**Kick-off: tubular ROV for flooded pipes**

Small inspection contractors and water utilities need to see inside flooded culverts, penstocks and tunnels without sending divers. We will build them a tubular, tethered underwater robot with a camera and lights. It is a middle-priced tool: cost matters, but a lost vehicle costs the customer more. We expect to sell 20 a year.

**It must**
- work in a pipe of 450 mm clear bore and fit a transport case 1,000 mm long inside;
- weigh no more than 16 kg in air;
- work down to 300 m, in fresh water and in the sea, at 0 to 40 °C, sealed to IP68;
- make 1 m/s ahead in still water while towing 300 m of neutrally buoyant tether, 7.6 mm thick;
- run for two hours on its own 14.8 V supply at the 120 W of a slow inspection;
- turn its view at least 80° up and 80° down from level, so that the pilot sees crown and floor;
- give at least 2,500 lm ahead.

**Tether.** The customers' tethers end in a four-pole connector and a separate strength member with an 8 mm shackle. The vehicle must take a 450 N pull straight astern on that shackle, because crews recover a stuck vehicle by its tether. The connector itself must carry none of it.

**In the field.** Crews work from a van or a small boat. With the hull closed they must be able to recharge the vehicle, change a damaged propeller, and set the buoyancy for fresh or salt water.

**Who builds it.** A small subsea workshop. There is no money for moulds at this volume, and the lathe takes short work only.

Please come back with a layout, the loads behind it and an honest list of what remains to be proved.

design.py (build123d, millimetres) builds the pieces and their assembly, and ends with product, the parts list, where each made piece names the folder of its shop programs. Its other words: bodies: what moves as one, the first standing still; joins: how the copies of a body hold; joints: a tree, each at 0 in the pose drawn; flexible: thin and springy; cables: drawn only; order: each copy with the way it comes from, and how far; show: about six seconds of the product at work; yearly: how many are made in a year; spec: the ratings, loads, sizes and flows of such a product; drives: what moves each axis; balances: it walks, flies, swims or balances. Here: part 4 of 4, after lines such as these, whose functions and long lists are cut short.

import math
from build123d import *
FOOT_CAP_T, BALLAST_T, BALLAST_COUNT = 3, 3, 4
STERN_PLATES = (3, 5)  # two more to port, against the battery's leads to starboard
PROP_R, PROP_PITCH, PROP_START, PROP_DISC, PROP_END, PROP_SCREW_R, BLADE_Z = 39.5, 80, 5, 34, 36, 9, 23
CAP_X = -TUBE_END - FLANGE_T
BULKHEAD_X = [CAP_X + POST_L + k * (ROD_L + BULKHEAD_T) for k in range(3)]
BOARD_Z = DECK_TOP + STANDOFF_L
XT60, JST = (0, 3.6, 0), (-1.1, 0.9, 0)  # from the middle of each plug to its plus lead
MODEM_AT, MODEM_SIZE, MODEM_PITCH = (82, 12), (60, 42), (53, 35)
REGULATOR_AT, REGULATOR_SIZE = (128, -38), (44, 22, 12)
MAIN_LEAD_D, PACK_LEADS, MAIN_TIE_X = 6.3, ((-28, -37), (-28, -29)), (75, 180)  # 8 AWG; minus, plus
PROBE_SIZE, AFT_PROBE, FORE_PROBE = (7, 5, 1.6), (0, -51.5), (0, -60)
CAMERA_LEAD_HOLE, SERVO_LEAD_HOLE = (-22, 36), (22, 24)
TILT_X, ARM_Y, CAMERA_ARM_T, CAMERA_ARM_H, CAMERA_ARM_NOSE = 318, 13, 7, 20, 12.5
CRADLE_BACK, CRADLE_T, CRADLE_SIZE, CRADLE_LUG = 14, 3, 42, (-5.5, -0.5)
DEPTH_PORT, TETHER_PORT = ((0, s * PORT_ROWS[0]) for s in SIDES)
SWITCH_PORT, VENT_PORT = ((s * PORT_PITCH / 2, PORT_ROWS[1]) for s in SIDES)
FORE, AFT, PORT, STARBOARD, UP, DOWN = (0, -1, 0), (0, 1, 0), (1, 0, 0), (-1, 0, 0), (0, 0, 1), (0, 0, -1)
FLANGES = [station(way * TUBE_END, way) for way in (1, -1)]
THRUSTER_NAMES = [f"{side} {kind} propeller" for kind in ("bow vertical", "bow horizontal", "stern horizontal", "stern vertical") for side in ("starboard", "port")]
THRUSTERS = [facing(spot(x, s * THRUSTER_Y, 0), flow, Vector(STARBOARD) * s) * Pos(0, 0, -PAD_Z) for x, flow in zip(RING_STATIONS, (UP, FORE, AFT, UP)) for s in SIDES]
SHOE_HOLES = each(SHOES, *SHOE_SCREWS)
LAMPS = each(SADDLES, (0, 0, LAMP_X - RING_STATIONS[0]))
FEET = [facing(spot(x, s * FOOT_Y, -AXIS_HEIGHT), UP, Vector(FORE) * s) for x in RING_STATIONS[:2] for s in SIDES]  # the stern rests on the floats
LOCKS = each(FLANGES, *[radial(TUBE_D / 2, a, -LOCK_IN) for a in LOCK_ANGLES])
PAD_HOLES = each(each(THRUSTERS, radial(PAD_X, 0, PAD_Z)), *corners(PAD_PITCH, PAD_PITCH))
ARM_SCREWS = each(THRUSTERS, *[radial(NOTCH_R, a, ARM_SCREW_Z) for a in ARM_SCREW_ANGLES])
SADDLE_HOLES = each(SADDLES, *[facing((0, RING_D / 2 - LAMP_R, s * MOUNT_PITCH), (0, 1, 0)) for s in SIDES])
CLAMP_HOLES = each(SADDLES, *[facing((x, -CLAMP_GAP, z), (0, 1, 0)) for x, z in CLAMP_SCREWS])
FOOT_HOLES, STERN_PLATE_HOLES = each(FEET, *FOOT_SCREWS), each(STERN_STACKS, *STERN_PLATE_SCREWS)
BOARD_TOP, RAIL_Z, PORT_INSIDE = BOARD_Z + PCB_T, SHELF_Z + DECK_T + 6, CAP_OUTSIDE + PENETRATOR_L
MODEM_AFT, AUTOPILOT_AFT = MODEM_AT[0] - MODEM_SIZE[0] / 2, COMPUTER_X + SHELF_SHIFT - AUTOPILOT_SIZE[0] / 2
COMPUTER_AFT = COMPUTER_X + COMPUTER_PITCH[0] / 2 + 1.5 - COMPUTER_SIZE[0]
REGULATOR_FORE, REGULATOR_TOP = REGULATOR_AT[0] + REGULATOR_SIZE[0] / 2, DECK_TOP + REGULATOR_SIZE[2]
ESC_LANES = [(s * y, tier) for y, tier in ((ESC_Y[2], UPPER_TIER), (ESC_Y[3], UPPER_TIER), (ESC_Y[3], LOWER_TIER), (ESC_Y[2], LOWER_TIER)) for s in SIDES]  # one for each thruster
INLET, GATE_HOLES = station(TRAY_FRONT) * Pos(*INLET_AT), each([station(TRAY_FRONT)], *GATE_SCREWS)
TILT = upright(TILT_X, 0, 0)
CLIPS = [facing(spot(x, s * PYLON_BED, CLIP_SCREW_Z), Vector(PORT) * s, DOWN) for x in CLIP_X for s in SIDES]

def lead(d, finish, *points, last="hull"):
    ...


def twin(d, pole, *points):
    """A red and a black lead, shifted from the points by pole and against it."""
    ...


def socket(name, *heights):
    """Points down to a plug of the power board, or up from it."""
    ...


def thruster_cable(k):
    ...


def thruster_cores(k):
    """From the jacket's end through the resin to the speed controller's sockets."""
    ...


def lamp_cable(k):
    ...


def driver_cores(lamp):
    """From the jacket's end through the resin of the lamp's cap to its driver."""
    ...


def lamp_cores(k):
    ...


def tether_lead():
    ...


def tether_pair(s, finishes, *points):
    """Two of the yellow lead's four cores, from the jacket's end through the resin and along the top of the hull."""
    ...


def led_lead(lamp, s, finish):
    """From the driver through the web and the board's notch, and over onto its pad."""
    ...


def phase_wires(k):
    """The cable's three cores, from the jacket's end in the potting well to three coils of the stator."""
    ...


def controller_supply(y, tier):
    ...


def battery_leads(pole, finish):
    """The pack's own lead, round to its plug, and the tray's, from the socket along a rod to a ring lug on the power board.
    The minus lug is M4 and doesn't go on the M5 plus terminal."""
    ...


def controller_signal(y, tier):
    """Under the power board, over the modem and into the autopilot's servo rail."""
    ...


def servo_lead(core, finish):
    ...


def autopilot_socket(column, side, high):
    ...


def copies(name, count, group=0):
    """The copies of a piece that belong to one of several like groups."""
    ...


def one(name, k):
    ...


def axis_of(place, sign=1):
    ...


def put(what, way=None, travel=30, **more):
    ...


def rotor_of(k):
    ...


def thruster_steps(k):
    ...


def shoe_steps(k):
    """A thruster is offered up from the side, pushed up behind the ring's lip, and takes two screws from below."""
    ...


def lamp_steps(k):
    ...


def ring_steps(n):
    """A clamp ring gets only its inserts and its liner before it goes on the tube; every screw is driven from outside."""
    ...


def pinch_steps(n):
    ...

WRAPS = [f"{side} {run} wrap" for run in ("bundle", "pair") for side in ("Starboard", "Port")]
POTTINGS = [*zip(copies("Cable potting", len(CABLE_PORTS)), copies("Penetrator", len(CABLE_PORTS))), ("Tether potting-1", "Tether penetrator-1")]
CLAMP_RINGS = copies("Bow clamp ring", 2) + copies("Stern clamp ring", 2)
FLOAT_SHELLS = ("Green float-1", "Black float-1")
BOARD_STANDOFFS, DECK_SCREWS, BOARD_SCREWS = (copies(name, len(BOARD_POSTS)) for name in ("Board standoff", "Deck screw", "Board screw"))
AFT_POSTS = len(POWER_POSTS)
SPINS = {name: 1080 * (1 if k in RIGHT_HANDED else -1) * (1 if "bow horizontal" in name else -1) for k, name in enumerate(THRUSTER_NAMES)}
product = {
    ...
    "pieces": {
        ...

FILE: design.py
        **{name: {"bought": "INSERT M4x6"} for name in ("Shoe insert", "Clip insert")},
        "Float insert": {"bought": "INSERT M6x8"}, "Base insert": {"bought": "INSERT M3x4"},
    },
    "bodies": {
        "hull": ["Hull tube-1"],
        **{name: rotor_of(k) for k, name in enumerate(THRUSTER_NAMES)},
        "camera": ["Tilt servo output-1", "Servo horn-1", "Camera cradle-1", "Horn screw-1", "Camera-1", "Camera frame-1", *copies("Camera screw", 4)],
    },
    "joins": [
        *([one(a, k), one(b, k), how] for k in range(8)
          for a, b, how in (("Rotor shaft", "Rotor bell", "press"), ("Rotor magnet ring", "Rotor bell", "glue"), ("Thrust washer", "Rotor bell", "glue"),
                            ("Motor stator", "Thruster base", "glue"))),
        *([one("Shaft bush", k), one("Thruster base", k // 2), "press"] for k in range(16)),
        *([one("Duct insert", k), one("Duct", k // 4), "glue"] for k in range(len(PAD_HOLES))),
        *([one("LED driver", k), one("Lamp housing", k), "glue"] for k in range(2)),
        *([ring, "Hull tube-1", "clamp"] for ring in CLAMP_RINGS),
        *([one("Cable clip", k), WRAPS[k % 2] + "-1", "clamp"] for k in range(len(CLIPS))),
        ["Battery plug-1", "Battery socket-1", "press"],  # its sprung contacts hold it, and a hand draws it
        # Knurled inserts are melted into the plastic with a hot tip, not pressed in cold
        *([one("Base insert", k), one("Thruster base", k // 3), "press"] for k in range(len(ARM_SCREWS))),
        *([one("Foot insert", k), CLAMP_RINGS[k // 4], "press"] for k in range(len(FOOT_HOLES))),
        *([one("Shoe insert", k), CLAMP_RINGS[k // 4], "press"] for k in range(len(SHOE_HOLES))),
        *([one("Clip insert", k), CLAMP_RINGS[2 + k // 2], "press"] for k in range(len(CLIPS))),
        *([one("Saddle insert", k), one("Lamp saddle", k // 4), "press"] for k in range(len(CLAMP_HOLES))),
        *([insert, CLAMP_RINGS[0], "press"] for insert in copies("Shoulder insert", len(SADDLE_HOLES))),
        *([insert, CLAMP_RINGS[3], "press"] for insert in copies("Stern trim insert", len(STERN_PLATE_HOLES))),
        *([insert, "Camera bulkhead-1", "press"] for insert in copies("Gate insert", len(GATE_HOLES))),
        *([one("Float insert", k), shell, "press"] for k, shell in enumerate(FLOAT_SHELLS)),
        # Poured resins bond as they cure, with no glue of their own
        *([one("Lead potting", k), one("Thruster base", k), "glue"] for k in range(8)),
        *([one("Lamp potting", k), one("Lamp cap", k), "glue"] for k in range(2)),
        *([plug, bolt, "glue"] for plug, bolt in POTTINGS),
        *([one("Float filling", k), shell, "glue"] for k, shell in enumerate(FLOAT_SHELLS)),
        # These stick by double-sided tape, heat-conducting under the speed controllers, and peel off again
        *([controller, "Controller heat sink-1", "glue"] for controller in copies("Speed controller", len(ESC_LANES))),
        *([one("Ring liner", k), ring, "glue"] for k, ring in enumerate(CLAMP_RINGS)),
        ["Regulator-1", "Control deck-1", "glue"], ["Desiccant-1", "Control deck-1", "glue"], ["Autopilot-1", "Autopilot shelf-1", "glue"],
        ["Leak probe-1", "Stern cap-1", "glue"], ["Battery pad-1", "Battery-1", "glue"],
        # Ties close by their ratchet; they are drawn as closed bands
        *([one("Cable tie", k % 2), WRAPS[k] + "-1", "tie"] for k in range(4)),
        ["Thruster lead tie-1", WRAPS[0] + "-1", "tie"], *([tie, "Tie rod-6", "tie"] for tie in copies("Main lead tie", len(MAIN_TIE_X))),
    ],
    "joints": [
        *({"name": name, "type": "hinge", "on": "hull", "moves": name, "at": list((place * Pos(0, 0, BLADE_Z)).position), "axis": axis_of(place)}
          for name, place in zip(THRUSTER_NAMES, THRUSTERS)),
        {"name": "camera tilt", "type": "hinge", "on": "hull", "moves": "camera", "at": list(TILT.position), "axis": list(STARBOARD), "range": [-90, 90]},
    ],
    "drives": [
        # Direct drive, 3500 rpm; a 79 mm propeller of 80 mm pitch then gives about 45 N.
        *({"joint": name, "by": [one("Motor stator", k), one("Rotor magnet ring", k)], "rated": 0.35, "peak": 0.5, "speed": 21000} for k, name in enumerate(THRUSTER_NAMES)),
        {"joint": "camera tilt", "by": ["Tilt servo case-1", "Tilt servo output-1"], "rated": 0.06, "peak": 0.18, "speed": 300},
    ],
    # 14.8 V, 90 A: the battery, by its keyed 90 A plug and twisted 8 AWG leads to the power board's 85 A terminals, its bolted 80 A fuse, current shunt and MOSFET cut-off.
    #   The power switch in the stern cap works the cut-off and so stops every drive. Four thrusters at their rated 17 A and the rest take 72 A;
    #   as is usual in this class, the autopilot shares out 80 A at most among the eight, and the fuse is the weakest link if it doesn't.
    # 14.8 V switched, 17 A a thruster and 24 A at its peak: eight 25 A fuses and XT60 leads to the 30 A speed controllers, each with a cable of 3 x 1.3 mm2
    #   through its penetrator to its stator and a pulse lead from the autopilot. The motors are sensorless: no brake, no encoder.
    # 14.8 V switched, a resettable 2.6 A fuse for each lamp (1.4 A at most, dimmed through the third core).
    # 14.8 V auxiliary, 5 A fuse: the modem and the regulator, 1.7 A; nothing outside the hull hangs on it.
    # 17 V, 4 A in: on deck the charger plugs into the tether socket, whose second pair reaches the battery through a 6.3 A fuse and a diode.
    #   The hull stays shut, and the diode keeps those pins dead in the water.
    # 5 V, 6 A: the regulator to the computer and to the autopilot's servo rail, which feeds the tilt servo (0.8 A).
    #   The computer feeds and reads the camera and the autopilot by USB, and reaches the tether by Ethernet and the modem.
    # Sensors: depth by I2C to the autopilot; both leak probes, volts and amps through the power board to the autopilot.
    # The tether and the pilot's station are left out: the yellow lead ends at the tether socket.
    # A cable of several cores is drawn as one, without the plugs at its ends
    "cables": [
        *(thruster_cable(k) for k in range(8)),
        *(wire for k in range(8) for wire in thruster_cores(k)),
        *(lamp_cable(k) for k in range(2)),
        *(wire for k, lamp in enumerate(LAMPS) for wire in lamp_cores(k) + driver_cores(lamp)),
        *(wire for lane in ESC_LANES for wire in controller_supply(*lane)),
        *(controller_signal(*lane) for lane in ESC_LANES),
        tether_lead(),
        *tether_pair(1, ("orange plastic", "white plastic"), (-30, 2, 58), (0, 4, 48), (MODEM_AFT + 4, 21, 48), (MODEM_AFT + 4, 21, BOARD_Z + 12)),
        *tether_pair(-1, ("red rubber", "black rubber"), (-92, -1.2, 58), *socket("charge", 48, BOARD_TOP)),
        *battery_leads(0, "black rubber"), *battery_leads(1, "red rubber"),
        *twin(1.3, JST, (PORT_INSIDE, *SWITCH_PORT), (-280, *SWITCH_PORT), (-235, 8, 48), (-190, 12, 56), *socket("switch", 52, BOARD_TOP)),
        lead(2, "green plastic", (PORT_INSIDE, *DEPTH_PORT), (-262, *DEPTH_PORT), (-250, -46, -16), (-250, -51, 5), (-226, -50, 8), (-205, -50, 32), (-190, -30, 52), (-184, -9, 60), (-120, -8, 58),
             (-30, -8, 58), (0, -12, 49), (30, -12, 49), (120, 11, 54), *autopilot_socket(-1, 1, 54)),
        lead(1.5, "white plastic", (CAP_X + PROBE_SIZE[2], *AFT_PROBE), (-290, *AFT_PROBE), (-254, 22, -30), (-250, 48, -16), (-250, 51, 5), (-226, 50, 8), (-205, 50, 32), (-180, 40, 45),
             (-62, 40, 44), *socket("aft leak", 44, BOARD_TOP)),
        lead(1.5, "white plastic", (BULKHEAD_X[2] - PROBE_SIZE[2], 3, FORE_PROBE[1]), (247, 3, FORE_PROBE[1]), (240, 32, -54), (228, 48, -38), (200, 48, -15), (-12, 48, -15),
             (-27, 60, -12), (-27, 59, 12), (-27, 50, 22), *socket("fore leak", 22, BOARD_TOP)),
        *twin(1.7, JST, *socket("regulator", BOARD_TOP, 41), (-20, -26, 39), (20, -26, 39), (REGULATOR_AT[0] - 18, -31, 36), (REGULATOR_AT[0] - 18, -31, REGULATOR_TOP)),
        *twin(1.3, JST, *socket("modem", BOARD_TOP, 35), (-22, -20, 35), (30, -20, 35), (MODEM_AFT + 4, 6, 35), (MODEM_AFT + 4, 6, BOARD_Z + 12)),
        lead(3, "grey plastic", *socket("autopilot", BOARD_TOP, 46), (-10, -19, 45), (30, -19, 45), (120, -11, 54), *autopilot_socket(-1, -1, 54)),
        *twin(1.7, (0, 0, 1), (REGULATOR_FORE, -36, 3), (158, -36, 3), (172, -36, 13), (190, -38, 13), (190, -27, 13)),
        *twin(1.5, (0, 1, 0), (REGULATOR_AT[0], -31, REGULATOR_TOP), (REGULATOR_AT[0], -31, RAIL_Z + 5), (155, -14, RAIL_Z + 5), (AUTOPILOT_AFT, -14, RAIL_Z + 5)),
        lead(4, "#2a62b8 plastic", (MODEM_AFT + MODEM_SIZE[0], 18, 15), (COMPUTER_AFT, 18, 15)),
        lead(3, "black rubber", (COMPUTER_AFT, -1, 13), (136, -1, 13), (136, -1, RAIL_Z), (AUTOPILOT_AFT, -1, RAIL_Z)),
        lead(3, "black rubber", (COMPUTER_AFT, -19, 19), (141, -19, 19), (141, -32, 34), (236, -32, 34), (252, *CAMERA_LEAD_HOLE), (288, *CAMERA_LEAD_HOLE),
             (288, -13, 0), (TILT_X + CRADLE_BACK + CRADLE_T, -13, 0), last="camera"),
        *(servo_lead(k, finish) for k, finish in enumerate(("brown plastic", "red plastic", "orange plastic"), -1)),
        *(led_lead(lamp, s, finish) for lamp in LAMPS for s, finish in ((1, "red rubber"), (-1, "black rubber"))),
        *(wire for k in range(8) for wire in phase_wires(k)),
    ],
    "order": [  # hub screws and collar set screws go in with threadlocker, stainless screws in aluminium with jointing paste
        # The socket's nut goes over the free end of its lead before that end is potted.
        {"group": "tether socket", "steps": [put("Tether socket-1"), put("Socket nut-1", FORE)]},
        # Each penetrator is potted on its cable on the bench, cup upward, on a comb that spaces the cores and stops the bore; it is pressure-tested before it is fitted.
        *({"group": f"penetrator {k + 1}", "steps": [put(bolt), put(plug, in_place="poured")]} for k, (plug, bolt) in enumerate(POTTINGS)),
        # Each rotor is balanced with its propeller on.
        *(step for k in range(8) for step in thruster_steps(k)),
        *({"group": f"lamp cap {k + 1}", "steps": [put(one("Lamp cap", k)), put(one("Lamp potting", k), in_place="poured"), put(one("Lamp cap O-ring", k), FORE)]} for k in range(2)),
        *(step for k in range(2) for step in lamp_steps(k)),
        *(ring_steps(n) for n in range(4)),
        *({"group": f"float {k + 1}", "steps": [put(shell), put(one("Float insert", k), UP), put(one("Float filling", k), in_place="poured")]} for k, shell in enumerate(FLOAT_SHELLS)),
        *({"group": f"flange {k + 1}", "steps": [put(one("Seal flange", k)), *(put(seal, axis_of(place, -1)) for seal in copies("Hull O-ring", 2, k)),
                                                 put(one("Face O-ring", k), axis_of(place))]} for k, place in enumerate(FLANGES)),
        {"group": "bow", "steps": [put("@flange 1"), put("Dome-1", FORE), put("Dome ring-1", FORE, 90), put(copies("End screw", 8), FORE, 90)]},
        {"group": "camera", "steps": [put("Camera cradle-1"), put("Camera-1", FORE), put("Camera frame-1", FORE), put(copies("Camera screw", 4), AFT, 50)]},
        {"group": "tilt", "steps": [put("Camera arm-1"), put(["Tilt servo case-1", "Tilt servo output-1"], STARBOARD), put(copies("Servo screw", 2), STARBOARD),
                                    put("Servo horn-1", STARBOARD), put("@camera", STARBOARD, 60), put("Horn screw-1", STARBOARD)]},
        {"group": "power deck", "steps": [
            put("Power deck-1"), put(BOARD_STANDOFFS[:AFT_POSTS], UP), put(DECK_SCREWS[:AFT_POSTS], DOWN), put("Power board-1", UP), put(BOARD_SCREWS[:AFT_POSTS], UP)]},
        {"group": "battery", "steps": [put("Battery pad-1"), put("Battery-1", FORE)]},
        {"group": "control deck", "steps": [
            put("Control deck-1"), put(BOARD_STANDOFFS[AFT_POSTS:], UP), put(DECK_SCREWS[AFT_POSTS:], DOWN), put(copies("Battery guide", 2), DOWN), put(copies("Guide screw", 4), UP),
            put(["Tether modem-1", "Computer-1", "Regulator-1", "Desiccant-1"], UP), put(copies("Shelf standoff", 4), UP), put("Autopilot shelf-1", UP),
            put(BOARD_SCREWS[AFT_POSTS:], UP, 40), put("Autopilot-1", UP)]},
        {"group": "bow bulkhead", "steps": [put("Camera bulkhead-1"), put("Leak probe-2", AFT), put("Probe screw-1", AFT),
                                            put(copies("Gate insert", 2), FORE), put("Battery socket-1", FORE), put(copies("Socket screw", 2), FORE)]},
        {"group": "stern", "steps": [
            put("Stern cap-1"), put(copies("Port O-ring", 14), AFT), *(put(f"@penetrator {k + 1}", AFT) for k in range(len(POTTINGS))),
            put(["Depth sensor-1", "Power switch-1", "Vent plug-1", "Anode-1"], AFT), put(copies("Port nut", 14), FORE), put("Leak probe-1", FORE),
            put(copies("Tray standoff", 4), FORE), put("@flange 2", FORE, 80), put(copies("End screw", 8, 1), AFT, 50),
            put("Socket bracket-1", AFT),
            put(copies("Bracket screw", 2), path=[list(Vector(AFT) * 45), list(Vector(UP) * 12), list(Vector(AFT) * 5), list(Vector(UP) * 130)]),
            put("@tether socket", UP, 140), put("Tether anchor-1", AFT, 100), put(copies("Anchor screw", 2), path=[list(Vector(AFT) * 60), list(Vector(UP) * 90)]),
            put("Controller heat sink-1", FORE, 70), put(copies("Sink screw", 2), FORE, 130),
            put("Bulkhead-1", FORE, 70), put(copies("Speed controller", 4), UP, 60), put(copies("Speed controller", 4, 1), DOWN, 80),
            put(copies("Tie rod", 4), FORE), put("@power deck", FORE, 270),
            put("Bulkhead-2", FORE), put(copies("Tie rod", 4, 1), FORE), put("@control deck", FORE, 270),
            put("@bow bulkhead", FORE), put(copies("Tray spring washer", 4), FORE), put(copies("Tray screw", 4), FORE), put(copies("Main lead tie", 2), in_place="tied")]},
        put("Hull tube-1"),
        put("@float 1", AFT, 230), put("@ring 3", AFT, 220), put("@float 2", AFT, 120), put("@ring 4", AFT, 100), put(copies("Float set screw", 2), DOWN),
        put("@ring 2", FORE, 220), put("@ring 1", FORE, 100),
        *(step for n in range(4) for step in pinch_steps(n)),
        put(copies("Ballast cap", len(FEET)), DOWN, 60),
        *(put(copies("Trim plate", len(FEET) * BALLAST_COUNT)[k::BALLAST_COUNT], DOWN, 60) for k in reversed(range(BALLAST_COUNT))),
        put(copies("Foot", len(FEET)), DOWN, 40), put(copies("Foot screw", len(FOOT_HOLES)), DOWN, 70),
        *(put(plate, DOWN, 40) for plate in copies("Stern trim plate", sum(STERN_PLATES))), put(copies("Stern trim screw", len(STERN_PLATE_HOLES)), DOWN, 50),
        put("@stern", AFT, 760),
        # The battery goes in through the open bow, with the tray in the tube.
        put("@battery", FORE, 300), put("Battery gate-1", FORE, 50), put(copies("Gate screw", 2), FORE, 50), put("Battery plug-1", FORE, 50),
        put("@tilt", FORE, 50), put(copies("Camera arm screw", 2), FORE, 120), put("@bow", FORE, 110),
        *(put(one("Locking screw", k), axis_of(place), 40) for k, place in enumerate(LOCKS)),
        # Thrusters and lamps hang on the stern cap by their potted cables, so they come along with it and are fastened last.
        *(step for k in range(8) for step in shoe_steps(k)),
        *(put(what, axis_of(CLAMP_HOLES[4 * k]), 40) for k in range(2)
          for what in (f"@saddle {k + 1}", copies("Saddle screw", 2, k), f"@lamp {k + 1}", one("Lamp clamp", k), copies("Clamp screw", 4, k))),
        *(put(f"{name}-1", in_place="wound") for name in [*WRAPS, "Cable marker"]),
        put(copies("Cable clip", len(CLIPS)), in_place="opened"),
        *(put(one("Clip screw", k), path=[axis_of(place, 30), list(Vector(DOWN) * 45)]) for k, place in enumerate(CLIPS)),
        put([*copies("Cable tie", 2), "Thruster lead tie-1"], in_place="tied"),
    ],
    "show": [
        {"move": {name: spin for name, spin in SPINS.items() if "vertical" in name}, "seconds": 1.2, "steady": True},
        {"light": True, "seconds": 0.4},
        *({"move": {"camera tilt": tilt, **{name: spin * (n + ("vertical" in name)) for name, spin in SPINS.items()}}, "seconds": 1.6, "steady": True}
          for n, tilt in enumerate((75, -75, 0), 1)),
    ],
    "spec": {"grams": 13000, "depth_m": 300, "volts": 14.8, "watts": 120, "run_hours": 2, "ip": 68, "use": "underwater, wet", "celsius": [0, 40],
             "loads": [{"on": "Tether anchor-1", "newtons": 450, "way": list(AFT)}]},
}
